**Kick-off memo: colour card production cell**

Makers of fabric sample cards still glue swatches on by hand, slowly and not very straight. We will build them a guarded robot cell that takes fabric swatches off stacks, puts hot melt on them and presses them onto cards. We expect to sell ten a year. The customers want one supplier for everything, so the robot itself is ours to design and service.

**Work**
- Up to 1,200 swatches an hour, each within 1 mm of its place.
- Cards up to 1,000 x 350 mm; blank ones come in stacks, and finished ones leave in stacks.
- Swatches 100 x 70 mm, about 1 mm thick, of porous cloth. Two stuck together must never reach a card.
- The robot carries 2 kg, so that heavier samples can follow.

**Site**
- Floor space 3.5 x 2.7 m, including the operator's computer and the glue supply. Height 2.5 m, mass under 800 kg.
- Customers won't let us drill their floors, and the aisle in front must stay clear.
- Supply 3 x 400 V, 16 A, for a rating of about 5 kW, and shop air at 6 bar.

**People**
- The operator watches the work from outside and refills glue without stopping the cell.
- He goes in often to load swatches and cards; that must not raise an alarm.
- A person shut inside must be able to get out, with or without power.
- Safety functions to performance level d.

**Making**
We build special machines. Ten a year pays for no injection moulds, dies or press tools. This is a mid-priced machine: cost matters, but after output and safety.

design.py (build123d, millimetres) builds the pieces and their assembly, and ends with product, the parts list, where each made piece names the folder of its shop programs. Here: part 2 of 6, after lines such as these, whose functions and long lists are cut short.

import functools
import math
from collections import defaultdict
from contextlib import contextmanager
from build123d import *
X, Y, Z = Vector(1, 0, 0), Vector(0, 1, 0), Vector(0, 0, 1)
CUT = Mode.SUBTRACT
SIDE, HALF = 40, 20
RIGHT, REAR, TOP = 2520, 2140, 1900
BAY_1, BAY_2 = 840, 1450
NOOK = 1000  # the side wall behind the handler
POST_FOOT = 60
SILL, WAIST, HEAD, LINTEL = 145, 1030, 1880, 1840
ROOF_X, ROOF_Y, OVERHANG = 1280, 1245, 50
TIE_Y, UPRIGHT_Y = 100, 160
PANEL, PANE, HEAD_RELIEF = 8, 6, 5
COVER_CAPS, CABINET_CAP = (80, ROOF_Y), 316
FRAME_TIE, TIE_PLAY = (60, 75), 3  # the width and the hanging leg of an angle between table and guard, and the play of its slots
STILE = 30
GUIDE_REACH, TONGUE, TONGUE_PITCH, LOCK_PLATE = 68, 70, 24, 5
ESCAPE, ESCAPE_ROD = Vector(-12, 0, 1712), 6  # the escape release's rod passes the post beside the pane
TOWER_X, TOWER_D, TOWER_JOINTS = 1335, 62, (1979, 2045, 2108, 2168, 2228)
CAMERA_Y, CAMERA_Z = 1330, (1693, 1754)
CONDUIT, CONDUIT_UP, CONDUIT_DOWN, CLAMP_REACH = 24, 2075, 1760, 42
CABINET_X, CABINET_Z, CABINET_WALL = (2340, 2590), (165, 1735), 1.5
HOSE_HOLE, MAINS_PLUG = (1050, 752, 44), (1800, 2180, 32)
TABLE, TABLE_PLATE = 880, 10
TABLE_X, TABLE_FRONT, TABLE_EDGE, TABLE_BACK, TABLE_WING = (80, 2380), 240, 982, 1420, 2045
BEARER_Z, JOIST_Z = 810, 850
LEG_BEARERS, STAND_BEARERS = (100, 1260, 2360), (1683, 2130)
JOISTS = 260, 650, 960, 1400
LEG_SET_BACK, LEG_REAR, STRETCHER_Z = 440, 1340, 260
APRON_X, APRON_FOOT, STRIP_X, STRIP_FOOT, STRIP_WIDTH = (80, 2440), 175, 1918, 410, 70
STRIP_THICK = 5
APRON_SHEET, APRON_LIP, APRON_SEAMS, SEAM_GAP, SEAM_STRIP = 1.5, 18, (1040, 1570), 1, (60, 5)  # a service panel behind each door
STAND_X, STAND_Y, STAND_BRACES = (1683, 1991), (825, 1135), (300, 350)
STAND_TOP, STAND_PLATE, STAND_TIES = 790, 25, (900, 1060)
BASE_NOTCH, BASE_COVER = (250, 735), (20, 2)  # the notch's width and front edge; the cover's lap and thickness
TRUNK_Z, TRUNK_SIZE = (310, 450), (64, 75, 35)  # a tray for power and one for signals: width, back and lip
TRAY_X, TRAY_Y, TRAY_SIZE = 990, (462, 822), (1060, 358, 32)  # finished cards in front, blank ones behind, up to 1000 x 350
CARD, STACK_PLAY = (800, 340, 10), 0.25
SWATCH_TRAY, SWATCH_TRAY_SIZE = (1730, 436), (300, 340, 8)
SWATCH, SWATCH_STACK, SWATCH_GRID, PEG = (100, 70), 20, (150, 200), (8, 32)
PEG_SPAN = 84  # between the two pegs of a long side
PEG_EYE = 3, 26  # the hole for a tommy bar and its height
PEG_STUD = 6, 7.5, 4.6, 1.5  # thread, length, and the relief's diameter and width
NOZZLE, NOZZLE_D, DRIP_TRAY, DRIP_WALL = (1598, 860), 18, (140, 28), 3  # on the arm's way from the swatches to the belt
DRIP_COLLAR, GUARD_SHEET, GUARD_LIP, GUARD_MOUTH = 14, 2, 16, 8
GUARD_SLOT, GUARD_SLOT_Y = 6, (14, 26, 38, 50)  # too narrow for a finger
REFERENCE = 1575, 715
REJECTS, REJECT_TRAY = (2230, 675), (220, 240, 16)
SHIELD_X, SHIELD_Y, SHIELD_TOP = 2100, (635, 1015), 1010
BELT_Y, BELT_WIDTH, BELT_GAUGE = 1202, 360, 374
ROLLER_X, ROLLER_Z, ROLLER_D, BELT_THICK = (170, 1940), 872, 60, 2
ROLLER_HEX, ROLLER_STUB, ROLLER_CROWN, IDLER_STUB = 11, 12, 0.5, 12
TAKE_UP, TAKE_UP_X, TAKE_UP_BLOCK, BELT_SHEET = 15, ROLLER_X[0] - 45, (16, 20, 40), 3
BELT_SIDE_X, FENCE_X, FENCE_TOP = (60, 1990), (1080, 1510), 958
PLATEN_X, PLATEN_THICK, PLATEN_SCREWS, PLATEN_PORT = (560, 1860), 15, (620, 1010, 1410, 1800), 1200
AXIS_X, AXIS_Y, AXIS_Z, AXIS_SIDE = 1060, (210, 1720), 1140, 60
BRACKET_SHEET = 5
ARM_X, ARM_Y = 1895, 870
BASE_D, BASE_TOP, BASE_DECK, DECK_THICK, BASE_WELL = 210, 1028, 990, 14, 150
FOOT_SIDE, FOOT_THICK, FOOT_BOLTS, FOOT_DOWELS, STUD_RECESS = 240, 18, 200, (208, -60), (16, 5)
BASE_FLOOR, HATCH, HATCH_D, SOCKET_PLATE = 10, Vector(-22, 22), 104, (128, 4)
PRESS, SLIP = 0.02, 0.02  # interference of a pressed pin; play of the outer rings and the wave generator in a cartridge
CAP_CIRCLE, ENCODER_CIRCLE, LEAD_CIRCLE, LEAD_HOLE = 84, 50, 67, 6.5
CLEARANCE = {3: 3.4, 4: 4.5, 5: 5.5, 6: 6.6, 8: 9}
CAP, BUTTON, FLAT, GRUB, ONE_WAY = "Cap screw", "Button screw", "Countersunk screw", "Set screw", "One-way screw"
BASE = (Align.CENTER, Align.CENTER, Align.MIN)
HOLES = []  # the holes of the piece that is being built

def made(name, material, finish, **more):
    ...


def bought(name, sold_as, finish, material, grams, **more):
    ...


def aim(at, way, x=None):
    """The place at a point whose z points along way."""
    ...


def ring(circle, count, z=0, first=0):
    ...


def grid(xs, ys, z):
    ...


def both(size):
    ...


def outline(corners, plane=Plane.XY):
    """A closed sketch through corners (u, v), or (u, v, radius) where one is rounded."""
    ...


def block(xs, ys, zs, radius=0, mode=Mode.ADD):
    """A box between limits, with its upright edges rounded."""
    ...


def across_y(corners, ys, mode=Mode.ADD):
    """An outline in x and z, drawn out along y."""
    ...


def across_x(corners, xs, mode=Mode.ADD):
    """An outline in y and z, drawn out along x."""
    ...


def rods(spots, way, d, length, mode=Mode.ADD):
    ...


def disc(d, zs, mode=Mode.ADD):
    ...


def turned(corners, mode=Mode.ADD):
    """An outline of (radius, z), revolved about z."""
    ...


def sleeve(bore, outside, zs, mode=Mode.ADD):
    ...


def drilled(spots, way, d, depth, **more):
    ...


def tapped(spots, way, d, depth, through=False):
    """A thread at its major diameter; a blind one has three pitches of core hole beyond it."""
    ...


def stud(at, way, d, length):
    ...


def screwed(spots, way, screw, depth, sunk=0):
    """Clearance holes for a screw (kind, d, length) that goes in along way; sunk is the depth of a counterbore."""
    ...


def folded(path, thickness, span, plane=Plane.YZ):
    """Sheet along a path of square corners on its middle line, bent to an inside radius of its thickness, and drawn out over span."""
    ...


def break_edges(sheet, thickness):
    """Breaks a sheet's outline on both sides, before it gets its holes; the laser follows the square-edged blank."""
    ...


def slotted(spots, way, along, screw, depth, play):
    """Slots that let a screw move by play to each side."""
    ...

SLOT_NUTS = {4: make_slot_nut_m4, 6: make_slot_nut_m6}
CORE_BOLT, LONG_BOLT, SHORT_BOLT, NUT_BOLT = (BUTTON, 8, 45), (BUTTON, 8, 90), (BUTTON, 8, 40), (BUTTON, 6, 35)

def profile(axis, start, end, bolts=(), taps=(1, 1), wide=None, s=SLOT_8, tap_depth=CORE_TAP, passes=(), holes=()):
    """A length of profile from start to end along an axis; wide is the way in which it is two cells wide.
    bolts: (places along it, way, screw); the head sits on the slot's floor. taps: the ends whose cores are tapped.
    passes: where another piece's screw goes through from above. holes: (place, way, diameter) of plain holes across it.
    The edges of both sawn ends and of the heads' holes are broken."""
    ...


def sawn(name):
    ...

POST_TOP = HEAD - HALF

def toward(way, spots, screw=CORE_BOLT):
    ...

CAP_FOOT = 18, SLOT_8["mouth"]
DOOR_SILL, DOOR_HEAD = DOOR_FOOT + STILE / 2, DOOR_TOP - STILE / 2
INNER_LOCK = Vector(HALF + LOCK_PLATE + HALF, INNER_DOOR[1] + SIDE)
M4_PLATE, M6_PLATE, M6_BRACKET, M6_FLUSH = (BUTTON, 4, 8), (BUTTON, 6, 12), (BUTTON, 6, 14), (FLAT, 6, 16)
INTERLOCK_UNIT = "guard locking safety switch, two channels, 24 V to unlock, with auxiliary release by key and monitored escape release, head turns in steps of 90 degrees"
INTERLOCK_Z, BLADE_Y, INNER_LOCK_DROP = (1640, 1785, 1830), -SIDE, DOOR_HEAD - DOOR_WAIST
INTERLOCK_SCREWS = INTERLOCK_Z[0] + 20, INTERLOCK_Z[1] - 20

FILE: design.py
@bought("Escape button", "clamp-on push paddle for an escape release rod of 6", "#b3160f plastic", "PA6", 12)
def make_escape_button():
    """Pushed from inside, it frees the door with or without power; its origin is the rod's end, and z points out along the rod."""
    with BuildPart() as paddle:
        block((-20, 6), both(44), (-10, 3), 5)
        disc(ESCAPE_ROD, (-10, 0), CUT)
    return paddle.part


@bought("Interlock head", INTERLOCK_UNIT, "black plastic", "zinc", 110)
def make_interlock_head():
    with BuildPart() as head:
        block(both(SIDE), both(SIDE), INTERLOCK_Z[1:], 3)
        block((-HALF, 6), both(6), (DOOR_HEAD - 10, DOOR_HEAD + 10), mode=CUT)
    return head.part


@bought("Interlock tongue", "coded actuator for guard locking switch, two M6", "stainless steel", "stainless steel", 170)
def make_interlock_tongue():
    with BuildPart() as tongue:
        block((-TONGUE_PITCH - 12, 12), (BLADE_Y - 2, -STILE / 2), both(16))
        block((0, TONGUE), (BLADE_Y - 2, BLADE_Y + 2), both(16))
        tapped(grid((0, -TONGUE_PITCH), [-STILE / 2], 0), -Y, 6, 16)
    return tongue.part


@made("Lock plate", "aluminium 5052-H32", "anodised aluminium")
def make_lock_plate():
    """It hangs on the left wall's middle rail: z points into the cell, x along the wall, y up."""
    x = INNER_LOCK.Y
    with BuildPart() as plate:
        block((x - HALF, x + 72), (INTERLOCK_Z[0] - INNER_LOCK_DROP, WAIST + 15), (0, LOCK_PLATE), 4)
        screwed(grid((x + 34, x + 58), [WAIST], LOCK_PLATE), -Z, M6_BRACKET, LOCK_PLATE)
        tapped([(x, z - INNER_LOCK_DROP, LOCK_PLATE) for z in INTERLOCK_SCREWS], -Z, 4, LOCK_PLATE, through=True)
    return plate.part


@made("Latch shield", "aluminium 5052-H32", "black paint")
def make_latch_shield():
    """It keeps fingers from the interlock; y = 0 is the header's lower slot."""
    with BuildPart() as shield:
        extrude(outline([(-66, 18), (-66, -98, 60), (0, -98), (0, 18)]), 3, dir=Z)
        screwed(grid((-50, -16), [0], 0), Z, M6_PLATE, 3)
    return shield.part


@bought("Panel clamp", "panel clamp block, slot 8", "black plastic", "PA6", 15)
def make_panel_clamp():
    with BuildPart() as clamp:
        block((-14, 30), both(18), (0, 12), 3)
        screwed([(0, 0, 12)], -Z, M6_PLATE, 12, 8)
    return clamp.part


# ---- Signal tower, standing on z = 0

TOWER_UNIT = "signal tower 24 V 3 W, red, amber and green LED on a centre screw, with tube foot"
TOWER_Z = [z - TOP for z in TOWER_JOINTS]


@bought("Tower foot", TOWER_UNIT, "black plastic", "PA6", 180)
def make_tower_foot():
    with BuildPart() as foot:
        turned([(6, 0), (33, 0), (33, 6), (18, 6), (11, 20), (11, TOWER_Z[0]), (TOWER_D / 2, TOWER_Z[0], 6), (TOWER_D / 2, TOWER_Z[1]), (0, TOWER_Z[1]), (0, 30), (6, 30)])
        screwed(ring(52, 2, 6), -Z, (BUTTON, 4, 14), 6)
        block(both(6), (0, 33), (0, 5.5), mode=CUT)
        tapped([Z * TOWER_Z[1]], -Z, 4, 14)
    return foot.part


def tower_lamp(level):
    with BuildPart() as lamp:
        turned([(2.1, TOWER_Z[level]), (TOWER_D / 2 - 2, TOWER_Z[level]), (TOWER_D / 2, TOWER_Z[level] + 3), (TOWER_D / 2, TOWER_Z[level + 1]), (2.1, TOWER_Z[level + 1])])
    return lamp.part


@bought("Green lamp", TOWER_UNIT, "#0c9a62 plastic", "PC", 70)
def make_green_lamp():
    return tower_lamp(1)


@bought("Amber lamp", TOWER_UNIT, "#e5b820 plastic", "PC", 70)
def make_amber_lamp():
    return tower_lamp(2)


@bought("Red lamp", TOWER_UNIT, "#b81c10 plastic", "PC", 70)
def make_red_lamp():
    return tower_lamp(3)


@bought("Tower cap", TOWER_UNIT, "black plastic", "PA6", 35)
def make_tower_cap():
    with BuildPart() as cap:
        turned([(0, TOWER_Z[4]), (TOWER_D / 2, TOWER_Z[4]), (TOWER_D / 2, TOWER_Z[4] + 8, 5), (0, TOWER_Z[4] + 8)])
        disc(4, (TOWER_Z[1], TOWER_Z[4]))
        stud(Z * TOWER_Z[1], -Z, 4, 10)
    return cap.part


# ---- Camera under the roof beam, and the conduit's clamps

CAMERA_UNIT, CAMERA_SIDE = "GigE camera with C-mount lens, power over Ethernet", 44
CAMERA_SCREWS = [Vector(0, CAMERA_SIDE / 2, z) for z in (CAMERA_Z[0] + 16, CAMERA_Z[1] - 16)]


@made("Camera bracket", "mild steel S235", "zinc steel")
def make_camera_bracket():
    y, top = (CAMERA_SIDE + BRACKET_SHEET) / 2, POST_TOP - BRACKET_SHEET / 2
    with BuildPart() as bracket:
        folded([(y, CAMERA_Z[0]), (y, top), (y + 75, top)], BRACKET_SHEET, both(30))
        screwed(grid([0], (y + 28, y + 60), POST_TOP - BRACKET_SHEET), Z, M6_BRACKET, BRACKET_SHEET)
        screwed([at + Y * BRACKET_SHEET for at in CAMERA_SCREWS], -Y, (BUTTON, 4, 10), BRACKET_SHEET)
    return bracket.part


@bought("Camera", CAMERA_UNIT, "#c9535c paint", "aluminium", 130)
def make_camera():
    with BuildPart() as camera:
        block(both(CAMERA_SIDE), both(CAMERA_SIDE), CAMERA_Z, 4)
        tapped(CAMERA_SCREWS, -Y, 4, 7)
    return camera.part


@bought("Camera lens", CAMERA_UNIT, "black paint", "aluminium", 70)
def make_camera_lens():
    z = CAMERA_Z[0]
    with BuildPart() as lens:
        turned([(0, z), (13, z), (13, z - 14), (17, z - 14), (17, z - 48), (14, z - 48), (14, z - 44), (0, z - 44)])
    return lens.part


@bought("Conduit clamp", "conduit holder NW 23, slot 8", "#9aa0a4 plastic", "PA6", 25)
def make_conduit_clamp():
    reach = CLAMP_REACH - HALF
    with BuildPart() as clamp:
        block(both(70), (0, 4), both(24))
        block(both(36), (0, reach + 18), both(24), 3)
        drilled([(0, reach, 12)], -Z, CONDUIT + 0.5, 24)
        screwed([(x, 4, 0) for x in both(52)], -Y, M6_PLATE, 4)
    return clamp.part


# ======== Cabinet: z points out of its door, x along the wall, y up ========

CABINET_PLACE = aim((CABINET_X[0], (BAY_2 + REAR) / 2, 0), X, Y)
CABINET_WIDTH, CABINET_DEPTH = REAR - BAY_2 - SIDE, CABINET_X[1] - CABINET_X[0]
DOOR_SKIRT, DOOR_INSET, RIM_INSET, PANEL_STUD, BACK_PANEL = 44, 2, 7, 15, 6
PANEL_FACE, CABINET_RIM = PANEL_STUD + BACK_PANEL, CABINET_DEPTH - DOOR_SKIRT - 1
BACK_PANEL_SCREWS = grid(both(540), (300, 1660), 0)
VENT = 170, 1597
HINGE, HINGE_Y, KNUCKLE, HINGE_PIN, DOOR_SWING = Vector(CABINET_WIDTH / 2 + 7, 0, CABINET_RIM + 7), (340, 1500), (13, 15, 30), 6, 126.5  # on the rear edge
HINGE_ROOM = 0, 3  # the lower hinge carries the door, and the upper one is free along its pin
CABINET_LOCK, LOCK_BARREL, LOCK_CAM = Vector(-280, 950), 19, (34, 16, 3, 18)  # the cam's reach, width, thickness and depth behind the door
RAIL_Y, RAIL_LENGTH = (1500, 1300, 420), 500  # DIN rail 35 x 7.5
DUCT_Y, DUCT, RISER_X = (1615, 1400, 1190, 540, 335), (40, 60, 2), 273  # width, depth and wall
CONTROLLER, AXIS_DRIVE, LINE_FILTER, MAIN_SWITCH = (-110, 870, 300, 440, 170), (120, 960, 60, 190, 150), (215, 960, 60, 220, 90), (170, 720, 60, 110, 70)  # x, y, width, height, depth
ISOLATOR = Vector(*MAIN_SWITCH[:2])
ISOLATOR_SCREWS = [ISOLATOR + Y * y for y in both(50)]
PANEL_EARTH, DOOR_EARTH, DOOR_BOSS = Vector(-150, 290), Vector(230, 260), 14
CABINET_GLANDS = [Vector(-CABINET_WIDTH / 2, y, 70) for y in range(260, 681, 60)]

# The terminal strip has one block for each cable that leaves the cabinet, with a terminal for each core
WAYS = "mains", "earth", "door earth", "melter", "PC", "blower", "stop button", "outer lock", "inner lock", "dump valve", "user lines", "handler valve", "valve block", "tower", "rear stop", "melter pump"
# Devices on the rails: rail, x, width, height, depth and terminals in a row
DEVICES = {"breakers": (0, -168, 126, 86, 76, 7), "K1": (0, -70, 45, 78, 92, 4), "K2": (0, -20, 45, 78, 92, 4), "supply": (0, 60, 60, 124, 122, 4), "fuses": (0, 150, 72, 90, 100, 6),
           "PLC": (1, -140, 180, 100, 80, 10), "relay": (1, 10, 90, 100, 116, 8), "belt driver": (1, 100, 45, 90, 60, 3), "Ethernet": (1, 180, 60, 100, 90, 4),
           "strip": (2, -25, 25 * len(WAYS), 70, 52, len(WAYS))}


def lugs(unit):
    x, y, width, height, _ = unit
    return grid([x] if width < 100 else [x + u for u in both(width - 40)], [y + v for v in both(height + 16)], 0)


def knuckle(ys, leaf):
    """One eye of a hinge, with the leaf (x, z) that carries it."""
    across_y(leaf, ys)
    rods([HINGE + Y * ys[0]], Y, KNUCKLE[0], ys[1] - ys[0])


@bought("Cabinet", "steel enclosure 650 x 1570 x 250, IP54, with hinge eyes, eight cable glands M32 and earth studs", "#d9d9d4 paint", "steel", 28000)
def make_cabinet():
    w, rim, lip, (_, eye, middle) = CABINET_WALL, CABINET_RIM, CABINET_DEPTH - CABINET_WALL, KNUCKLE
    inside = lambda by: (both(CABINET_WIDTH - 2 * by), (CABINET_Z[0] + by, CABINET_Z[1] - by))
    side, catch = CABINET_WIDTH / 2, CABINET_DEPTH - LOCK_CAM[3]
    with BuildPart() as shell:
        block(*inside(0), (0, rim))
        block(*inside(RIM_INSET), (rim, lip))
        block(*inside(w), (w, rim - w), mode=CUT)
        block(*inside(RIM_INSET + w), (rim - w, lip), mode=CUT)
        block((RIM_INSET - side, CABINET_LOCK.X - 24), [CABINET_LOCK.Y + y for y in both(40)], (catch, catch + 3))
        rods([at + Z * w for at in BACK_PANEL_SCREWS], Z, 14, PANEL_STUD - w)
        tapped([at + Z * PANEL_STUD for at in BACK_PANEL_SCREWS], -Z, 6, 10)
        for way in (X, -X):
            screwed([way * (side - w) + Vector(0, y, RIGHT - CABINET_X[0]) for y in (240, 1620)], way, (BUTTON, 6, 10), w)
        for y in HINGE_Y:
            for ys in ((y - eye, y), (y + middle + 0.5, y + middle + eye)):
                knuckle(ys, [(side - w, rim - 4), (HINGE.X + 4, rim - 4), (HINGE.X + 4, HINGE.Z), (HINGE.X - 4, HINGE.Z), (HINGE.X - 4, rim), (side - w, rim)])
            rods([HINGE + Y * (y - eye)], Y, HINGE_PIN, middle + 2 * eye, CUT)
        rods(CABINET_GLANDS, -X, 40, 22)
        drilled([at + X * w for at in CABINET_GLANDS], -X, 26, 22 + w)
    return shell.part


DOOR_UNIT = "hinged door for steel enclosure 650 x 1570, with foam gasket, filter vent and quarter-turn lock with friction ring"


@bought("Cabinet door", DOOR_UNIT, "#d9d9d4 paint", "steel", 14000)
def make_cabinet_door():
    w, top, side = CABINET_WALL, CABINET_DEPTH, CABINET_WIDTH / 2 - DOOR_INSET
    with BuildPart() as door:
        block((-side, side), CABINET_Z, (top - DOOR_SKIRT, top), 2)
        block((w - side, side - w), (CABINET_Z[0] + w, CABINET_Z[1] - w), (top - DOOR_SKIRT, top - w), mode=CUT)
        with Locations((*VENT, top)):
            Box(150, 126, 4, align=BASE)
            with GridLocations(0, 14, 1, 8):
                Box(126, 6, 12, mode=CUT)
        rods([at + Z * top for at in ISOLATOR_SCREWS], -Z, 10, 8)
        tapped([at + Z * top for at in ISOLATOR_SCREWS], -Z, 4, 8, through=True)
        rods([DOOR_EARTH + Z * top], -Z, 14, DOOR_BOSS)
        tapped([DOOR_EARTH + Z * (top - DOOR_BOSS)], Z, 6, 10)
        drilled([ISOLATOR + Z * top], -Z, 22.5, w)
        rods([CABINET_LOCK + Z * top], -Z, LOCK_BARREL + 6, LOCK_CAM[3] - 0.1)
        drilled([CABINET_LOCK + Z * top], -Z, LOCK_BARREL + 0.1, LOCK_CAM[3])
        block((-side, w - side), [CABINET_CAP + y for y in both(CAP_FOOT[0])], [top - DOOR_SKIRT / 2 + z for z in both(CAP_FOOT[1])], mode=CUT)
        for y, room in zip(HINGE_Y, HINGE_ROOM):
            knuckle((y + room, y + KNUCKLE[2] - room), [(side - w, HINGE.Z - 4), (HINGE.X, HINGE.Z - 4), (HINGE.X, HINGE.Z + 4), (side - w, HINGE.Z + 4)])
            rods([HINGE + Y * y], Y, HINGE_PIN + 0.1, KNUCKLE[2], CUT)
    return door.part


@bought("Cabinet lock", DOOR_UNIT, "black plastic", "zinc", 90)
def make_cabinet_lock():
    """It stands open; a quarter turn takes its cam behind the cabinet's rim."""
    reach, width, thickness, depth = LOCK_CAM
    with BuildPart() as lock:
        turned([(0, -depth), (LOCK_BARREL / 2, -depth), (LOCK_BARREL / 2, 0), (14, 0), (12, 5), (0, 5)])
        block(both(3), both(5), (1, 5), mode=CUT)
        block(both(width), (-reach, 10), (-depth - thickness, -depth), 6)
    return lock.part


@bought("Hinge pin", "knurled hinge pin 6 x 60 with head", "zinc steel", "steel", 14)
def make_hinge_pin():
    r, length = HINGE_PIN / 2, KNUCKLE[2] + 2 * KNUCKLE[1]
    with BuildPart() as pin:  # its knurl is left plain
        turned([(0, -length), (r - 0.6, -length), (r, 0.6 - length), (r, 0), (5, 0), (5, 3, 1.5), (0, 3)])
    return pin.part


@bought("Earth lug", "earth ring lug M6 with toothed lock washer", "tin", "copper", 4)
def make_earth_lug():
    with BuildPart() as lug:
        block((-6, 12), both(12), (0, 2), 4)
        rods([(9, 0, 3.2)], X, 6, 11)
        screwed([Z * 2], -Z, (BUTTON, 6, 10), 2)
    return lug.part


def grommet(hole, bore, length):
    """Its flange stands on z = 0, and its neck points to -z."""
    with BuildPart() as bush:
        turned([(bore / 2, -length), (hole / 2, -length), (hole / 2 + 0.04, 0), (hole / 2 + 0.6, 0), (hole / 2 + 0.6, 1.5), (bore / 2, 1.5)])
    return bush.part


@bought("Lead grommet", "grommet for a 6.5 hole, bore 5", "black rubber", "rubber NBR", 0.3)
def make_lead_grommet():
    return grommet(LEAD_HOLE, 5.1, 10)


@bought("Hose grommet", "grommet for a 44 hole, bore 40", "black rubber", "silicone", 4)
def make_hose_grommet():
    return grommet(HOSE_HOLE[2], 40, PANEL + 1)


@bought("Mains plug", "CEE plug 400 V 16 A, five poles", "#b3160f plastic", "PA6", 190)
def make_mains_plug():
    with BuildPart() as plug:
        turned([(0, 0), (14, 0), (18, 30), (MAINS_PLUG[2], 45), (MAINS_PLUG[2], 100), (28, 100), (28, 137), (25, 137), (25, 104), (0, 104)])
        rods(ring(26.5, 5, 104), Z, 5, 30)
    return plug.part


@bought("Isolator", "lockable door-coupling handle for a main switch, holds the door shut when on", "#b3160f plastic", "PA6", 70)
def make_isolator():
    with BuildPart() as handle:
        with Locations(ISOLATOR):
            Box(64, 64, 6, align=BASE)
            Cylinder(19, 16, align=BASE)
            Box(38, 10, 28, align=BASE)
        rods([ISOLATOR], -Z, 22, 14)
        rods([ISOLATOR - Z * 2], -Z, 14, 12, CUT)  # the coupling's funnel is left plain
        screwed([at + Z * 6 for at in ISOLATOR_SCREWS], -Z, (BUTTON, 4, 12), 6)
    return handle.part


def rail_screws(y):
    return grid(both(RAIL_LENGTH - 20), [y], 0)


RISER_SCREWS = grid([RISER_X], (DUCT_Y[-1] + 40, DUCT_Y[0] - 40), 0)


@made("Back panel", "aluminium 5052-H32", "aluminium")
def make_back_panel():
    with BuildPart() as plate:
        block(both(590), (270, 1690), (0, BACK_PANEL), 5)
        slotted([at + Z * BACK_PANEL for at in BACK_PANEL_SCREWS], -Z, Y, M6_BRACKET, BACK_PANEL, 2)
        tapped([PANEL_EARTH + Z * BACK_PANEL], -Z, 6, BACK_PANEL, through=True)
        spots = [at for unit in (CONTROLLER, AXIS_DRIVE, LINE_FILTER, MAIN_SWITCH) for at in lugs(unit)] + [at for y in RAIL_Y + DUCT_Y for at in rail_screws(y)] + RISER_SCREWS
        tapped([at + Z * BACK_PANEL for at in spots], -Z, 4, BACK_PANEL, through=True)
    return plate.part


def screwed_unit(unit, plugs):
    x, y, width, height, depth = unit
    with BuildPart() as case:
        with Locations((x, y)):
            Box(width, height + 32, 2, align=BASE)
            Box(width, height, depth, align=BASE)
        with Locations((x, y, depth)), GridLocations(width / plugs, height / 2, plugs, 2):
            Box(22, 50, 10, align=BASE)
        screwed([at + Z * 2 for at in lugs(unit)], -Z, M4_PLATE, 2)
    return case.part


@bought("Arm controller", "SCARA controller with four servo drives, 230 V 1500 W, 24 V logic supply, dynamic brake, safe stop 1, safe torque off, and safely limited position and speed on safety encoders with a reference input", "#4b5158 paint", "steel", 14000)
def make_arm_controller():
    return screwed_unit(CONTROLLER, 4)


@bought("Handler drive", "servo drive 230 V 400 W, 24 V logic supply, safe stop 1 and safe torque off", "#4b5158 plastic", "PC", 1100)
def make_handler_drive():
    return screwed_unit(AXIS_DRIVE, 1)


@bought("Line filter", "line filter 3 x 400 V 16 A", "aluminium", "aluminium", 1300)
def make_line_filter():
    return screwed_unit(LINE_FILTER, 1)


@bought("Main switch", "main switch, 3 poles, 400 V 25 A, with extension shaft", "#9aa0a4 plastic", "PA6", 260)
def make_main_switch():
    case = screwed_unit(MAIN_SWITCH, 1)
    with BuildPart() as switch:
        add(case)
        with Locations(ISOLATOR):
            Box(5, 5, CABINET_DEPTH - PANEL_FACE - 6, align=BASE)
    return switch.part


@bought("Wiring duct", "slotted wiring duct 40 x 60, 500 long", "#8d9094 plastic", "PVC", 220)
def make_wiring_duct():
    width, depth, wall = DUCT
    with BuildPart() as duct:  # its slots and lid are left off
        block(both(RAIL_LENGTH), both(width), (0, depth))
        block(both(RAIL_LENGTH), both(width - 2 * wall), (wall, depth), mode=CUT)
        screwed([at + Z * wall for at in rail_screws(0)], -Z, M4_PLATE, wall)
    return duct.part


@bought("Riser duct", "slotted wiring duct 40 x 60, 1320 long", "#8d9094 plastic", "PVC", 570)
def make_riser_duct():
    width, depth, wall = DUCT
    ys = DUCT_Y[-1] - width / 2, DUCT_Y[0] + width / 2
    with BuildPart() as duct:  # its slots and lid are left off
        block([RISER_X + x for x in both(width)], ys, (0, depth))
        block([RISER_X + x for x in both(width - 2 * wall)], ys, (wall, depth), mode=CUT)
        for y in DUCT_Y:
            block((RISER_X - width, RISER_X), [y + v for v in both(width)], (wall, depth), mode=CUT)
        slotted([at + Z * wall for at in RISER_SCREWS], -Z, Y, M4_PLATE, wall, 3)
    return duct.part


@bought("DIN rail", "top hat rail EN 60715 35 x 7.5", "zinc steel", "steel", 170)
def make_din_rail():
    half = [(13.5, 0), (13.5, 6.5), (17.5, 6.5), (17.5, 7.5), (12.5, 7.5), (12.5, 1)]
    with BuildPart() as rail:
        across_x(half + [(-u, v) for u, v in half[::-1]], both(RAIL_LENGTH))
        screwed([at + Z for at in rail_screws(0)], -Z, M4_PLATE, 1)
    return rail.part


def rail_unit(name):
    """A device that clips on the top hat rail, with a row of terminals above and below."""
    width, height, depth, ways = DEVICES[name][2:]
    half = [(14.5, 4), (height / 2, 4), (height / 2, depth - 18), (22, depth - 18), (22, depth)]
    hook = [(17.5, 7.5), (17.5, 6.5), (14.5, 6.5)]
    with BuildPart() as device:
        across_x(hook + half + [(-u, v) for u, v in (hook + half)[::-1]], both(width))
        with Locations((0, 0, depth - 18)), GridLocations(width / ways, height / 2 + 22, ways, 2):
            Box(4, 4, 10, mode=CUT)
    return device.part


@bought("Circuit breakers", "circuit breakers, one C16 of three poles, three C6 and one C13, on a comb busbar, with rail clip", "#e4e4e0 plastic", "PA6", 840)
def make_circuit_breakers():
    return rail_unit("breakers")


@bought("Power supply", "rail power supply 230 V to 24 V 10 A, with rail clip", "#8a9096 paint", "aluminium", 900)
def make_power_supply():
    return rail_unit("supply")


@bought("Fuse block", "electronic fuses 24 V, one channel of 4 A and five of 2 A, with rail clip", "#8a9096 plastic", "PC", 200)
def make_fuse_block():
    return rail_unit("fuses")


@bought("Contactor", "contactor, four poles, 400 V 16 A, with mirror contact, 24 V coil with suppressor, with rail clip", "#55585c plastic", "PA6", 320)
def make_contactor():
    return rail_unit("K1")


@bought("PLC", "PLC 24 V with 24 inputs, 16 outputs and Ethernet, with rail clip", "#3f4a50 plastic", "PC", 600)
def make_plc():
    return rail_unit("PLC")


@bought("Safety relay", "safety relay, four inputs of two channels and a stop request, instant and 0.5 s delayed outputs, manual reset, 24 V, with rail clip", "#e5c020 plastic", "PC", 450)
def make_safety_relay():
    return rail_unit("relay")


@bought("Belt driver", "motor roller driver 24 V 4 A, with rail clip", "#2f7d4a plastic", "PC", 150)
def make_belt_driver():
    return rail_unit("belt driver")


@bought("Ethernet switch", "gigabit Ethernet switch, five ports, one with power over Ethernet, 24 V, with rail clip", "#3f4a50 paint", "aluminium", 350)
def make_ethernet_switch():
    return rail_unit("Ethernet")


@bought("Terminal strip", "terminal strip 400 V 24 A with earth terminals, with rail clip", "#9aa0a4 plastic", "PA6", 760)
def make_terminal_strip():
    return rail_unit("strip")


# ======== Table and arm stand ========

BEARERS = sorted(LEG_BEARERS + STAND_BEARERS)
BEARER_FOOT, JOIST_FOOT = BEARER_Z - HALF, JOIST_Z - HALF
TOP_SCREWS = grid((200, 900, 1600, 2250), JOISTS[:2], 0) + grid((300, 1600), [JOISTS[2]], 0) + grid([2250], [JOISTS[3]], 0)
LEG_CORES = [AXIS_X + x for x in both(SIDE)]
STAND_LEGS = grid((STAND_X[0] + HALF, STAND_X[1] - HALF), STAND_Y, 0)
ARM_FOOT_BOLTS = grid(both(FOOT_BOLTS), both(FOOT_BOLTS), 0)
ARM_FOOT_DOWELS = grid(both(FOOT_DOWELS[0]), [FOOT_DOWELS[1]], 0)
ARM_AXIS = Vector(ARM_X, ARM_Y, 0)


@sawn("Table leg")
def make_table_leg():
    return profile(Z, POST_FOOT, BEARER_FOOT, toward(Y, [STRETCHER_Z]))


@sawn("Stretcher")
def make_stretcher():
    return profile(Y, JOISTS[0] + HALF, LEG_REAR - HALF)


@sawn("Short stretcher")
def make_short_stretcher():
    return profile(Y, LEG_SET_BACK + HALF, LEG_REAR - HALF)


@sawn("Bearer")
def make_bearer():
    return profile(Y, TABLE_FRONT, TABLE_BACK, toward(-Z, [LEG_REAR]), taps=(0, 0), passes=[JOISTS[0]])


@sawn("Right bearer")
def make_right_bearer():
    return profile(Y, TABLE_FRONT, TABLE_BACK, toward(-Z, (LEG_SET_BACK, LEG_REAR)), taps=(1, 0))


@sawn("Stand bearer")
def make_stand_bearer():
    return profile(Y, TABLE_FRONT, TABLE_BACK, toward(-Z, STAND_TIES), taps=(1, 0))


@sawn("Front joist")
def make_front_joist():
    return profile(X, *TABLE_X, toward(-Z, BEARERS[:2], LONG_BOLT) + toward(-Z, BEARERS[2:], NUT_BOLT) + toward(Z, LEG_CORES, (BUTTON, 8, 55)), taps=(0, 0))


@sawn("Middle joist")
def make_middle_joist():
    return profile(X, *TABLE_X, toward(-Z, BEARERS, NUT_BOLT), taps=(0, 0))


@sawn("Rear joist")
def make_rear_joist():
    return profile(X, TABLE_X[0], BEARERS[2] + HALF, toward(-Z, BEARERS[:3], NUT_BOLT), taps=(0, 0))


@sawn("Wing joist")
def make_wing_joist():
    return profile(X, BELT_SIDE_X[1] + 3, TABLE_X[1], toward(-Z, BEARERS[3:], NUT_BOLT), taps=(0, 0))


def side_tie(reach):
    """It joins a bearer's underside to a post of the guard, once both frames are levelled; its origin lies in the post's face, and x points into the cell."""
    (width, drop), t = FRAME_TIE, BRACKET_SHEET
    with BuildPart() as tie:
        folded([(reach + HALF, BEARER_FOOT - t / 2), (t / 2, BEARER_FOOT - t / 2), (t / 2, BEARER_FOOT - drop)], t, both(width), Plane.XZ)
        slotted(grid([reach], both(width / 2), BEARER_FOOT - t), Z, X, M6_BRACKET, t, TIE_PLAY)
        screwed([(t, 0, BEARER_FOOT - drop + z) for z in (15, 40)], -X, M6_BRACKET, t)
    return tie.part


@made("Left frame tie", "mild steel S235", "zinc steel")
def make_left_frame_tie():
    return side_tie(LEG_BEARERS[0] - HALF)


@made("Right frame tie", "mild steel S235", "zinc steel")
def make_right_frame_tie():
    return side_tie(RIGHT - HALF - LEG_BEARERS[2])


@made("Front frame tie", "mild steel S235", "zinc steel")
def make_front_frame_tie():
    """It joins the front joist to the upright, which carries the camera's beam; z = 0 is the joist's slot."""
    t, x = BRACKET_SHEET, ROOF_X + HALF
    with BuildPart() as tie:
        folded([(x + t / 2, UPRIGHT_Y - SIDE + 2), (x + t / 2, TABLE_FRONT - t / 2), (x + 85, TABLE_FRONT - t / 2)], t, both(SIDE - 4), Plane.XY)
        slotted(grid([x + t], [UPRIGHT_Y + y for y in both(SIDE)], 0), -X, Y, M6_BRACKET, t, TIE_PLAY)
        screwed(grid((x + 40, x + 70), [TABLE_FRONT - t], 0), Y, M6_BRACKET, t)
    return tie.part


@bought("Cable tray", "open wall-mounting cable tray, galvanised, 64 x 75, 2300 long", "zinc steel", "steel", 4560)
def make_cable_tray():
    """It hangs on the table's rear legs; y = 0 is their face."""
    (width, back, lip), t = TRUNK_SIZE, 1.5
    with BuildPart() as trunk:
        folded([(width - t / 2, lip), (width - t / 2, t / 2), (t / 2, t / 2), (t / 2, back)], t, TABLE_X)
        screwed([(x, t, back - 15) for x in LEG_BEARERS], -Y, (BUTTON, 6, 10), t)
    return trunk.part


def stand_leg(way):
    braces = toward(way, STAND_BRACES[:1], LONG_BOLT) + toward(Y, grid(both(SIDE), [0], STAND_BRACES[1]))
    return profile(Z, POST_FOOT, STAND_TOP - STAND_PLATE, braces, wide=X)


@sawn("Left stand leg")
def make_left_stand_leg():
    return stand_leg(X)


@sawn("Right stand leg")
def make_right_stand_leg():
    return stand_leg(-X)


@sawn("Stand brace")
def make_stand_brace():
    return profile(X, STAND_X[0] + SIDE + HALF, STAND_X[1] - SIDE - HALF)


@sawn("Wide stand brace")
def make_wide_stand_brace():
    return profile(Y, STAND_Y[0] + HALF, STAND_Y[1] - HALF, wide=X)


SOCKET_SCREWS, BASE_EARTH, BATTERY_SCREWS = grid(both(44), both(44), 0), Y * 38, grid(both(32), [-37], 0)
HATCH_SCREWS = ring((HATCH_D + SOCKET_PLATE[0]) / 2, 4, 0, 45)


@made("Arm plate", "mild steel S235", "zinc steel")
def make_arm_plate():
    """Its origin is on the arm's axis, in its upper face."""
    with BuildPart() as plate:
        block((STAND_BEARERS[0] - 30 - ARM_X, STAND_BEARERS[1] + 30 - ARM_X), (-140, STAND_Y[1] + 35 - ARM_Y), (-STAND_PLATE, 0), 12)
        drilled([HATCH], -Z, SOCKET_PLATE[0] + 6, STAND_PLATE, through=True)
        screwed([leg + X * x - ARM_AXIS for leg in STAND_LEGS for x in both(SIDE)], -Z, (FLAT, 8, 45), STAND_PLATE)
        tapped(ARM_FOOT_BOLTS + [at - ARM_AXIS for at in grid(STAND_BEARERS, STAND_TIES, 0)], -Z, 8, STAND_PLATE, through=True)
        drilled(ARM_FOOT_DOWELS, -Z, 8, STAND_PLATE, through=True, ream=True)
    return plate.part


SMALL_DOWEL = 4, 16


def dowel(d, length):
    with BuildPart() as pin:
        turned([(0, 0), (0.4 * d, 0), (d / 2, d / 10), (d / 2, length - d / 10), (0.4 * d, length), (0, length)])
    return pin.part


@bought("Dowel", "ISO2338 8x20", "steel", "steel", 8)
def make_dowel():
    return dowel(8, 20)


@bought("Small dowel", "ISO2338 4x16", "steel", "steel", 1.6)
def make_small_dowel():
    return dowel(*SMALL_DOWEL)

PIN_SHOULDER, PIN_RECESS, DIAMOND, SMALL_DIAMOND = (12, 3), (14, 3.1), (7.96, 1.5, 5.6), (3.96, 0.8, 2.8)


def diamond(d, land, waist):
    """The section that leaves two lands on a round pin, at its ends in y."""
    return outline([(waist / 2, 0), (land / 2, d / 2), (-land / 2, d / 2), (-waist / 2, 0), (-land / 2, -d / 2), (land / 2, -d / 2)])


@bought("Clocking pin", "diamond locating pin 4 x 16", "steel", "steel", 1.3)
def make_clocking_pin():
    """Its round half is pressed into the bare link; its diamond half sets only the link's turn on the reducer, whose spigot centres it."""
    (d, length), (head, land, waist) = SMALL_DOWEL, SMALL_DIAMOND
    with BuildPart() as relieved:
        add(dowel(head, length))
        extrude(diamond(d, land, waist), length, dir=Z, mode=Mode.INTERSECT)
        add(dowel(d + PRESS, length / 2))
    return relieved.part


@bought("Diamond pin", "shouldered diamond locating pin 8 x 20", "steel", "steel", 9)
def make_diamond_pin():
    """Its narrow lands let the two holes' distance be 0.2 off."""
    head, land, waist = DIAMOND
    with BuildPart() as relieved:
        turned([(0, 11), (head / 2, 11), (head / 2, 19.2), (3.2, 20), (0, 20)])
        extrude(diamond(8, land, waist), 20, dir=Z, mode=Mode.INTERSECT)
        turned([(0, 0), (3.2, 0), (4 + PRESS / 2, 0.8), (4 + PRESS / 2, 11), (0, 11)])
        disc(PIN_SHOULDER[0], (11, 11 + PIN_SHOULDER[1]))
    return relieved.part


@made("Socket plate", "mild steel S235", "zinc steel")
def make_socket_plate():
    """It shuts the hatch under the arm's base, and comes off downward through the stand's plate."""
    d, thickness = SOCKET_PLATE
    with BuildPart() as plate:
        disc(d, (-thickness, 0))
        drilled([(0, 0, 0)], -Z, 40, thickness, through=True)
        tapped(SOCKET_SCREWS + BATTERY_SCREWS, -Z, 4, thickness, through=True)
        tapped([BASE_EARTH], -Z, 6, thickness, through=True)
        screwed([at - Z * thickness for at in HATCH_SCREWS], Z, (CAP, 4, 12), thickness)
    return plate.part


BATTERY_TOP = sum(BATTERY_SCREWS, Vector()) / 2 + Z * 58


@bought("Backup battery", "lithium battery 3.6 V 2.6 Ah for absolute encoders, in a holder with plug", "black plastic", "ABS", 30)
def make_backup_battery():
    ys = [BATTERY_TOP.Y + y for y in both(18)]
    with BuildPart() as battery:
        block(both(42), ys, (0, 2), 3)
        block(both(18), ys, (2, BATTERY_TOP.Z), 3)
        screwed([at + Z * 2 for at in BATTERY_SCREWS], -Z, (BUTTON, 4, 6), 2)
    return battery.part


@bought("Arm socket", "keyed circular connector M40, motor and encoder contacts, 400 V 20 A", "nickel", "zinc", 240)
def make_arm_socket():
    with BuildPart() as socket:
        block(both(56), both(56), (-4, 0), 5)
        disc(39, (0, 14))
        disc(42, (-50, -4))
        screwed([at - Z * 4 for at in SOCKET_SCREWS], Z, (BUTTON, 4, 10), 4)
    return socket.part


TRAY_SCREWS = grid(both(TRAY_SIZE[0] - 30), both(120), 0)  # beyond the longest card
SWATCH_TRAY_SCREWS = grid([0], both(300), 0)
GLUE_HEAD_SCREWS, REJECT_TRAY_SCREWS = grid(both(64), [0], 0), grid([0], both(170), 0)
NOZZLE_GUARD_SCREWS = grid([DRIP_TRAY[0] / 2 + 18], both(110), 0)
SHIELD_SCREWS = grid([SHIELD_X - 18], (SHIELD_Y[0] + 30, SHIELD_Y[1] - 30), 0)
BASE_COVER_SCREWS = grid([ARM_X + x for x in both(BASE_NOTCH[0] + BASE_COVER[0])], (BASE_NOTCH[1] + 20, TABLE_EDGE - 60), 0)
CONDUIT_FOOT = Vector(2030, JOISTS[3] + CLAMP_REACH, 0)  # behind the cards' lane


@made("Table top", "aluminium 6061-T6", "#3c8cc4 paint")
def make_table_top():
    """Its notch lets the arm's foot out."""
    (left, right), front = [ARM_X + x for x in both(BASE_NOTCH[0])], BASE_NOTCH[1]
    at = lambda centre, spots: [Vector(*centre) + s for s in spots]
    with BuildPart() as top:
        extrude(outline([(TABLE_X[0], TABLE_FRONT, 3), (TABLE_X[1], TABLE_FRONT, 3), (TABLE_X[1], TABLE_BACK, 3), (TABLE_WING, TABLE_BACK, 3), (TABLE_WING, TABLE_EDGE, 6),
                         (right, TABLE_EDGE, 3), (right, front, 6), (left, front, 6), (left, TABLE_EDGE, 3), (TABLE_X[0], TABLE_EDGE, 3)]), TABLE_PLATE, dir=-Z)
        break_edges(top, TABLE_PLATE)
        screwed(TOP_SCREWS, -Z, (FLAT, 6, 20), TABLE_PLATE)
        drilled(grid(LEG_CORES, JOISTS[:1], 0), -Z, CLEARANCE[8], TABLE_PLATE, through=True)
        drilled([Vector(*NOZZLE)], -Z, 30, TABLE_PLATE, through=True)
        drilled([Vector(*REFERENCE)], -Z, 12.5, TABLE_PLATE, through=True)
        screwed(at(NOZZLE, GLUE_HEAD_SCREWS), -Z, (FLAT, 6, 35), TABLE_PLATE)
        trays = [s for y in TRAY_Y for s in at((TRAY_X, y), TRAY_SCREWS)]
        tapped(trays + at(NOZZLE, NOZZLE_GUARD_SCREWS) + at(SWATCH_TRAY, SWATCH_TRAY_SCREWS) + at(REJECTS, REJECT_TRAY_SCREWS) + SHIELD_SCREWS + BASE_COVER_SCREWS, -Z, 4, TABLE_PLATE, through=True)
    return top.part


@made("Base cover", "aluminium 5052-H32", "#3c8cc4 paint")
def make_base_cover():
    (width, front), (lap, thickness), gap = BASE_NOTCH, BASE_COVER, BASE_D / 2 + 7
    with BuildPart() as cover:
        block([ARM_X + x for x in both(width + 2 * lap)], (front - lap, TABLE_EDGE), (0, thickness), 4)
        block([ARM_X + x for x in both(2 * gap)], (ARM_Y, TABLE_EDGE), (0, thickness), mode=CUT)
        rods([ARM_AXIS], Z, 2 * gap, thickness, CUT)
        break_edges(cover, thickness)
        screwed([at + Z * thickness for at in BASE_COVER_SCREWS], -Z, M4_PLATE, thickness)
    return cover.part


STRIP_SCREWS = [Vector(STRIP_X, TABLE_FRONT, z) for z in (STRIP_FOOT + 30, JOIST_FOOT - 60)]


APRON_SCREW, APRON_SCREW_Z, SEAM_SCREWS = (BUTTON, 6, 10), (220, 740), both(SEAM_STRIP[0] / 2)


def apron_sheet(sheet, xs, screw_xs):
    y = TABLE_FRONT - APRON_SHEET / 2
    folded([(y, JOIST_FOOT), (y, APRON_FOOT), (y - APRON_LIP, APRON_FOOT)], APRON_SHEET, xs)
    break_edges(sheet, APRON_SHEET)
    screwed([(x, TABLE_FRONT - APRON_SHEET, z) for x in screw_xs for z in APRON_SCREW_Z], Y, APRON_SCREW, APRON_SHEET)


@made("Table apron", "steel DC01", "#0a6db5 paint")
def make_table_apron():
    """It stays on the middle leg, behind the upright, and carries a seam strip for each service panel."""
    left, right = APRON_SEAMS
    with BuildPart() as apron:
        apron_sheet(apron, (left + SEAM_GAP, right - SEAM_GAP), (left + SEAM_SCREWS[1], BEARERS[1], right + SEAM_SCREWS[0]))
    return apron.part


@made("Left service panel", "steel DC01", "#0a6db5 paint")
def make_left_service_panel():
    """It comes straight out through the inner leaf's opening, for the blower."""
    with BuildPart() as sheet:
        apron_sheet(sheet, (APRON_X[0], APRON_SEAMS[0]), (BEARERS[0], APRON_SEAMS[0] + SEAM_SCREWS[0]))
    return sheet.part


@made("Right service panel", "steel DC01", "#0a6db5 paint")
def make_right_service_panel():
    """It swings out through the outer leaf's opening, for the valves, the ejectors, the glue head and the arm's battery."""
    with BuildPart() as sheet:
        apron_sheet(sheet, (APRON_SEAMS[1], APRON_X[1]), [APRON_SEAMS[1] + SEAM_SCREWS[1]])
        screwed([(x, TABLE_FRONT - APRON_SHEET, BEARER_Z) for x in BEARERS[2:]], Y, (BUTTON, 8, 16), APRON_SHEET)
        screwed(STRIP_SCREWS, -Y, (BUTTON, 4, 6), APRON_SHEET)
    return sheet.part


@made("Seam strip", "mild steel S235", "zinc steel")
def make_seam_strip():
    width, thickness = SEAM_STRIP
    with BuildPart() as strip:
        block(both(width), (APRON_SCREW_Z[0] - 20, APRON_SCREW_Z[1] + 20), (-thickness, 0), 3)
        tapped(grid(SEAM_SCREWS, APRON_SCREW_Z, 0), -Z, APRON_SCREW[1], thickness, through=True)
    return strip.part


@made("Apron strip", "aluminium 5052-H32", "anodised aluminium")
def make_apron_strip():
    with BuildPart() as strip:
        block(both(STRIP_WIDTH), (STRIP_FOOT, JOIST_FOOT), (0, STRIP_THICK), 2)
        break_edges(strip, STRIP_THICK)
        tapped([(0, at.Z, STRIP_THICK) for at in STRIP_SCREWS], -Z, 4, STRIP_THICK, through=True)
    return strip.part


# ---- Trays and the glue station, standing on z = 0


def tray(sheet, size, thickness):
    length, width, height = size
    y = (width - thickness) / 2
    folded([(-y, height), (-y, thickness / 2), (y, thickness / 2), (y, height)], thickness, both(length))
    break_edges(sheet, thickness)


@made("Card tray", "stainless steel 430", "stainless steel")
def make_card_tray():
    with BuildPart() as piece:
        tray(piece, TRAY_SIZE, 1.5)
        screwed([at + Z * 1.5 for at in TRAY_SCREWS], -Z, M4_PLATE, 1.5)
    return piece.part


@bought("Card stack", "stack of sample cards 800 x 340", "#f1efe2 plastic", "card", 1900, prop=True)
def make_card_stack():
    with BuildPart() as stack:
        block(both(CARD[0]), both(CARD[1]), (0, CARD[2]))
    return stack.part


@bought("Corner stop", "corner stop for stacks of sheets, with a 200 N magnet in its foot, whose outer edge is bevelled by 1", "black paint", "steel", 190)
def make_corner_stop():
    """Its origin is the stack's corner; two of them, across from each other, are set to the card's size."""
    with BuildPart() as stop:
        extrude(outline([(0, 0), (0, -60), (26, -60, 3), (26, 1.5, 3), (-40, 1.5), (-40, 0)]), TRAY_SIZE[2] - 2, dir=Z)
        across_x([(0.4, -0.1), (1.6, -0.1), (1.6, 1.1)], (-41, 27), CUT)  # clears the tray's bend beside the widest card
    return stop.part


STACKS = grid(both(SWATCH_GRID[0]), both(SWATCH_GRID[1]), 0)
PEGS = [stack + at for stack in STACKS for at in grid(both(SWATCH[0] + PEG[0] + 1), [0], 0) + grid(both(PEG_SPAN), both(SWATCH[1] + PEG[0] + 1), 0)]


@made("Swatch tray", "aluminium 6061-T6", "#ecebe6 paint")
def make_swatch_tray():
    length, width, thickness = SWATCH_TRAY_SIZE
    with BuildPart() as plate:
        block(both(length), both(width), (0, thickness), 10)
        break_edges(plate, thickness)
        tapped([at + Z * thickness for at in PEGS], -Z, 6, thickness, through=True)
        screwed([at + Z * thickness for at in SWATCH_TRAY_SCREWS], -Z, (FLAT, 4, 16), thickness)
    return plate.part


@made("Peg", "stainless steel 303", "stainless steel")
def make_peg():
    (d, height), (thread, length, root, relief) = PEG, PEG_STUD
    with BuildPart() as peg:
        turned([(0, -length), (root / 2, -length), (thread / 2, (thread - root) / 2 - length), (thread / 2, -relief), (root / 2, -relief), (root / 2, 0),
                (d / 2, 0), (d / 2, height - 3), (d / 2 - 1.5, height), (0, height)])
        drilled([(d / 2, 0, PEG_EYE[1])], -X, PEG_EYE[0], d, through=True)
    HOLES.append({"at": Z * -relief, "along": -Z, "tap": thread, "tap_depth": length - relief, "male": True})
    return peg.part


def swatch_stack():
    with BuildPart() as stack:
        block(both(SWATCH[0]), both(SWATCH[1]), (0, SWATCH_STACK))
    return stack.part


@bought("Pink swatches", "stack of pink fabric swatches 100 x 70", "#e5a9ad plastic", "card", 70, prop=True)
def make_pink_swatches():
    return swatch_stack()


@bought("Cream swatches", "stack of cream fabric swatches 100 x 70", "#eee9dc plastic", "card", 70, prop=True)
def make_cream_swatches():
    return swatch_stack()


@made("Drip tray", "PTFE", "white plastic")
def make_drip_tray():
    """A ring-shaped cup, wider than a swatch's diagonal, whose collar seals on the nozzle; it lies under the nozzle's guard."""
    (d, height), bore, w = DRIP_TRAY, NOZZLE_D / 2 + 0.1, DRIP_WALL
    with BuildPart() as cup:
        turned([(bore + 1, 0), (d / 2, 0), (d / 2, height), (d / 2 - w, height), (d / 2 - w, w), (bore + w, w), (bore + w, DRIP_COLLAR), (bore, DRIP_COLLAR), (bore, 1)])
    return cup.part


@made("Nozzle guard", "stainless steel 304", "stainless steel")
def make_nozzle_guard():
    """It shuts the drip tray 8 over the hot tip: the swirl comes through its mouth, drips fall through its slots, and its lip screens the blank cards."""
    (d, height), t = DRIP_TRAY, GUARD_SHEET
    x, z = d / 2 + 2 * t, height + t / 2
    with BuildPart() as guard:
        folded([(x + 22, t / 2), (x, t / 2), (x, z), (-x, z), (-x, z + GUARD_LIP)], t, both(d), Plane.XZ)
        drilled([Z * (height + t)], -Z, GUARD_MOUTH, t, through=True)
        with BuildSketch(Plane.XY.offset(height)):
            for y in GUARD_SLOT_Y:
                with Locations((0, y), (0, -y)):
                    SlotOverall(2 * round(math.sqrt((d / 2 - 10) ** 2 - y ** 2)), GUARD_SLOT)
        extrude(amount=t, mode=CUT)
        screwed([at + Z * t for at in NOZZLE_GUARD_SCREWS], -Z, M4_PLATE, t)
    return guard.part


@made("Reject tray", "stainless steel 304", "#3a3f47 paint")
def make_reject_tray():
    """The arm blows mispicked swatches off into it."""
    with BuildPart() as piece:
        tray(piece, REJECT_TRAY, 1.5)
        screwed([at + Z * 1.5 for at in REJECT_TRAY_SCREWS], -Z, M4_PLATE, 1.5)
    return piece.part


@made("Glue shield", "stainless steel 304", "stainless steel")
def make_glue_shield():
    with BuildPart() as shield:
        folded([(SHIELD_X - 32, 0.75), (SHIELD_X, 0.75), (SHIELD_X, SHIELD_TOP - TABLE)], 1.5, [-y for y in SHIELD_Y[::-1]], Plane.XZ)
        break_edges(shield, 1.5)
        screwed([at + Z * 1.5 for at in SHIELD_SCREWS], -Z, M4_PLATE, 1.5)
    return shield.part


GLUE_INSULATOR, NOZZLE_RING = 12, (15, 2, 30)  # the O-ring's bore and cord, and its height over the head


@made("Glue head insulator", "PPS-GF40", "#7a4a26 plastic")
def make_glue_head_insulator():
    """It bears 220 C for good; the head stands at 180 C at most."""
    with BuildPart() as pad:
        block(both(88), both(44), (-GLUE_INSULATOR, 0), 6)
        drilled([(0, 0, 0)], -Z, 30, GLUE_INSULATOR, through=True)
        drilled(GLUE_HEAD_SCREWS, -Z, CLEARANCE[6], GLUE_INSULATOR, through=True)
    return pad.part


@bought("Glue head", "hot melt swirl applicator with needle valve, 230 V 200 W, with thermostat and thermal fuse", "brass", "aluminium", 900)
def make_glue_head():
    """Its nozzle points up through the table."""
    r, (root, _, z) = NOZZLE_D / 2, NOZZLE_RING
    with BuildPart() as head:
        block(both(84), both(44), (-70, 0), 4)
        turned([(0.25, 0), (r, 0), (r, 36), (3, 44), (0.25, 44)])
        sleeve(root, NOZZLE_D, (z - 1.4, z + 1.4), CUT)
        disc(30, (-110, -70))
        rods([(0, 22, -50)], Y, 18, 22)
        tapped(GLUE_HEAD_SCREWS, -Z, 6, 16)
    return head.part


@bought("Nozzle O-ring", "ORING 15x2", "black rubber", "rubber FKM", 0.3)
def make_nozzle_o_ring():
    bore, cord, _ = NOZZLE_RING
    with BuildPart() as seal:
        Torus((bore + cord) / 2, cord / 2)
    return seal.part


# ---- Air panel under the table: z points out, x along the bearer, y up

AIR_UNITS = dict(regulator=(0, 640, 60, 110, 60), sensor=(570, 650, 30, 100, 30), valves=(730, 660, 150, 80, 55), ejector=(0, 440, 30, 100, 40))
EJECTORS, AIR_PLACE = (600, 760), aim((LEG_BEARERS[1] + HALF, 0, 0), X, Y)
REGULATOR_PLACE = aim((NOOK, REAR + HALF, 0), Y, -X)  # outside the guard, where it is drained and set while the cell runs
AIR_SHEET = 6
BLOWER, BLOWER_INLET, SUCTION_HOSE = Vector(930, 615), Vector(140, 45, -40), 32  # on the panel's back
BLOWER_D, BLOWER_SHAFT, BLOWER_FOOT, BLOWER_GLAND = 246, -128, (115, 230, 4), Vector(10, -60, -210)
BLOWER_SCREWS = grid(both(83), both(205), 0)


@made("Air panel", "aluminium 5052-H32", "anodised aluminium")
def make_air_panel():
    with BuildPart() as plate:
        block((500, 1060), (STRETCHER_Z - 15, BEARER_Z + 15), (0, AIR_SHEET), 5)
        break_edges(plate, AIR_SHEET)
        screwed(grid((530, 1030), (STRETCHER_Z, BEARER_Z), AIR_SHEET), -Z, M6_BRACKET, AIR_SHEET)
        spots = lugs(AIR_UNITS["sensor"]) + lugs(AIR_UNITS["valves"]) + [at + X * x for x in EJECTORS for at in lugs(AIR_UNITS["ejector"])]
        tapped([at + Z * AIR_SHEET for at in spots], -Z, 4, AIR_SHEET, through=True)
        tapped([BLOWER + at + Z * AIR_SHEET for at in BLOWER_SCREWS], -Z, 6, AIR_SHEET, through=True)
    return plate.part


@bought("Air regulator", "filter regulator G1/4 with 24 V dump valve and pressure switch, 5 bar", "#2f5f9e plastic", "aluminium", 600)
def make_air_regulator():
    return screwed_unit(AIR_UNITS["regulator"], 1)


@bought("Ply sensor", "vacuum sensor 0 to 100 mbar with two taught switching points, 24 V", "black plastic", "PA6", 60)
def make_ply_sensor():
    """Two swatches on the pad let less air through than one, and none lets more."""
    return screwed_unit(AIR_UNITS["sensor"], 1)


@bought("Valve block", "valve terminal G1/8, 6 valves, 24 V", "#9aa0a4 plastic", "aluminium", 900)
def make_valve_block():
    return screwed_unit(AIR_UNITS["valves"], 5)


@bought("Ejector", "vacuum ejector with blow-off valve and vacuum switch, 24 V", "black plastic", "PA6", 160)
def make_ejector():
    return screwed_unit(AIR_UNITS["ejector"], 1)


@bought("Blower", "side channel blower 230 V 250 W, 80 m3/h, with start input, silencer and relief valve 25 mbar", "#8a9096 paint", "aluminium", 9000)
def make_blower():
    """Its shaft lies level, along x; the silencers of inlet and outlet lie between the motor and the foot."""
    (length, width, foot), r, housing, mouth = BLOWER_FOOT, BLOWER_D / 2, (-140, -70), BLOWER_INLET.X - 50
    with BuildPart() as blower:
        block(both(length), both(width), (-foot, 0), 8)
        across_x([(y, z, 20) for y, z in ((-78, -foot), (78, -foot), (78, -74), (-78, -74))], (housing[1], mouth))
        revolve(outline([(housing[0], 0), (housing[0], r, 25), (housing[1], r, 25), (housing[1], 60), (110, 60, 10), (110, 0)], Plane.XY.offset(BLOWER_SHAFT)), Axis(Z * BLOWER_SHAFT, X))
        block([BLOWER_GLAND.X + x for x in both(84)], both(84), (BLOWER_GLAND.Z - 22, BLOWER_SHAFT), 8)  # the terminal box
        rods([BLOWER_GLAND], Y, 20, 20)
        rods([BLOWER_INLET], -X, SUCTION_HOSE - 2, BLOWER_INLET.X - mouth)
        rods([(mouth, -BLOWER_INLET.Y, BLOWER_INLET.Z)], -X, SUCTION_HOSE - 2, 20, CUT)
        screwed([at - Z * foot for at in BLOWER_SCREWS], Z, (BUTTON, 6, 10), foot)
    return blower.part


# ======== Belt: y = 0 is its middle ========

BED = ROLLER_Z + ROLLER_D / 2
PLATEN_TOP, PLATEN_SCREW_Z = BED - 0.2, BED - 9
# The relief valve holds 25 mbar. A vent on each side of each groove keeps the vacuum to 0.07 m2, which drags on the belt with 53 N of the roller's 100.
VACUUM_GROOVES, VACUUM_X, GROOVE, CROSS_GROOVE, BELT_HOLES = (-135, -45, 45, 135), (900, 1700), (12, 9), 32, (4, 50)
VENT_DEPTH, SEALING_LAND = 3, 6
SUCTION_BORE, SUCTION_Z, SUCTION_END, ELBOW_SCREWS = 26, 866, 215, grid(both(52), [0], 0)
SIDE_FACE = BELT_GAUGE / 2 + BELT_SHEET
JACK_Y, TAKE_UP_SCREWS = both(2 * SIDE_FACE + TAKE_UP_BLOCK[1]), both(26)


def platen_vents():
    """(y, from, to) of each vent: it runs out at the platen's end, and stops short of the cross groove."""
    width, (left, right) = GROOVE[0], (PLATEN_X[0] - GROOVE[0], PLATEN_X[1] + GROOVE[0])
    before, behind = (PLATEN_PORT + x for x in both(CROSS_GROOVE + 2 * SEALING_LAND + width))
    lanes = [y + v for y in VACUUM_GROOVES for v in both(2 * (width + SEALING_LAND))]
    return [(y, *ends) for y in lanes for ends in ([(left, right)] if abs(y) > VACUUM_GROOVES[-1] else [(left, before), (right, behind)])]


def belt_side(side):
    face, y = side * SIDE_FACE, side * (BELT_GAUGE / 2 + 1.5)
    with BuildPart() as piece:
        folded([(y + side * 29, JOIST_FOOT + 1.5), (y, JOIST_FOOT + 1.5), (y, BED + 1)], BELT_SHEET, BELT_SIDE_X)
        if side > 0:
            across_y([(FENCE_X[0], BED), (FENCE_X[1], BED), (FENCE_X[1], FENCE_TOP, 6), (FENCE_X[0], FENCE_TOP, 6)], (y - 1.5, y + 1.5))
            drilled([(PLATEN_PORT, face, SUCTION_Z)], -Y, SUCTION_HOSE + 2, BELT_SHEET, through=True)
        screwed(grid(BEARERS[:3], [y + side * 19], JOIST_FOOT + 3), -Z, M6_PLATE, 3)
        screwed([(x, face, PLATEN_SCREW_Z) for x in PLATEN_SCREWS], Y * -side, M6_PLATE, 3)
        if side > 0:  # the motor roller's hexagon bears its torque here
            with BuildSketch(Plane((ROLLER_X[1], face, ROLLER_Z), X, -Y)):
                RegularPolygon(ROLLER_HEX / 2 + 0.15, 6, major_radius=False)
            extrude(amount=3, mode=CUT)
        else:
            screwed([(ROLLER_X[1], face, ROLLER_Z)], Y, (BUTTON, 8, 16), 3)
        with BuildSketch(Plane((ROLLER_X[0], face, ROLLER_Z), X, Y * -side)):
            SlotCenterToCenter(2 * TAKE_UP, IDLER_STUB + 0.3)
        extrude(amount=BELT_SHEET, mode=CUT)
        tapped([(TAKE_UP_X + TAKE_UP_BLOCK[0] / 2, face, ROLLER_Z + z) for z in TAKE_UP_SCREWS], Y * -side, 5, BELT_SHEET, through=True)
    return piece.part


@made("Front belt side", "steel DC01", "#b9d9cc paint")
def make_front_belt_side():
    return belt_side(-1)


@made("Rear belt side", "steel DC01", "#b4b5b8 paint")
def make_rear_belt_side():
    return belt_side(1)


@made("Take-up block", "aluminium 6061-T6", "anodised aluminium")
def make_take_up_block():
    """Its jack screw draws one end of the idler along its slot; z points out of the belt's side."""
    length, height, width = TAKE_UP_BLOCK
    with BuildPart() as piece:
        block((0, length), both(width), (0, height))
        screwed(grid([length / 2], TAKE_UP_SCREWS, height), -Z, (CAP, 5, 25), height)
        screwed([Z * height / 2], X, (CAP, 6, 60), length)
    return piece.part


@made("Vacuum platen", "aluminium 6061-T6", "anodised aluminium")
def make_vacuum_platen():
    width, depth = GROOVE
    with BuildPart() as platen:
        block(PLATEN_X, both(BELT_GAUGE), (PLATEN_TOP - PLATEN_THICK, PLATEN_TOP))
        with BuildSketch(Plane.XY.offset(PLATEN_TOP)):
            with Locations(*[(sum(VACUUM_X) / 2, y) for y in VACUUM_GROOVES]):
                SlotCenterToCenter(VACUUM_X[1] - VACUUM_X[0], width)
            with Locations((PLATEN_PORT, 0)):
                Rectangle(CROSS_GROOVE, VACUUM_GROOVES[-1] - VACUUM_GROOVES[0])
        extrude(amount=-depth, mode=CUT)
        with BuildSketch(Plane.XY.offset(PLATEN_TOP)):
            for y, start, end in platen_vents():
                with Locations(((start + end) / 2, y)):
                    SlotCenterToCenter(abs(end - start), width)
        extrude(amount=-VENT_DEPTH, mode=CUT)
        port = Vector(PLATEN_PORT, 0, PLATEN_TOP - PLATEN_THICK)
        drilled([port], Z, SUCTION_BORE, PLATEN_THICK - depth, through=True)
        tapped([port + at for at in ELBOW_SCREWS], Z, 4, 9)
        for side in (1, -1):
            tapped([(x, side * BELT_GAUGE / 2, PLATEN_SCREW_Z) for x in PLATEN_SCREWS], Y * -side, 6, 12)
    return platen.part


@bought("Vacuum elbow", "flanged elbow with gasket and long spigot for a 32 mm suction hose", "black plastic", "PA6", 90)
def make_vacuum_elbow():
    bend = Z * (SUCTION_Z - PLATEN_TOP + PLATEN_THICK)
    with BuildPart() as elbow:
        block(both(64), both(40), (-4, 0), 8)
        block(both(34), both(34), (bend.Z - 17, -4), 6)
        rods([bend], Y, SUCTION_HOSE - 2, SUCTION_END)
        rods([bend], Y, SUCTION_BORE - 1, SUCTION_END, CUT)
        disc(SUCTION_BORE, (bend.Z - 14, 0), CUT)
        screwed([at - Z * 4 for at in ELBOW_SCREWS], Z, (BUTTON, 4, 10), 4)
    return elbow.part


MOTOR_ROLLER, IDLER = "crowned motor roller 60 x 366, 24 V 50 W, with gear and encoder, cable through an 11 mm hexagon shaft", "crowned take-up roller 60 x 366 with ball bearings and cross-tapped axle"


def roller_axle(hexagon=False):
    with BuildPart() as axle:
        disc(14, both(BELT_GAUGE))
        disc(40, both(BELT_GAUGE - 48))
        if hexagon:
            tapped([-Z * BELT_GAUGE / 2], Z, 8, 16)
            with BuildSketch(Plane.XY.offset(BELT_GAUGE / 2)):
                RegularPolygon(ROLLER_HEX / 2, 6, major_radius=False)
            extrude(amount=ROLLER_STUB)
        else:
            disc(IDLER_STUB, both(2 * (SIDE_FACE + TAKE_UP_BLOCK[1])))
            tapped([(-IDLER_STUB / 2, 0, z) for z in JACK_Y], X, 6, IDLER_STUB, through=True)
    return axle.part
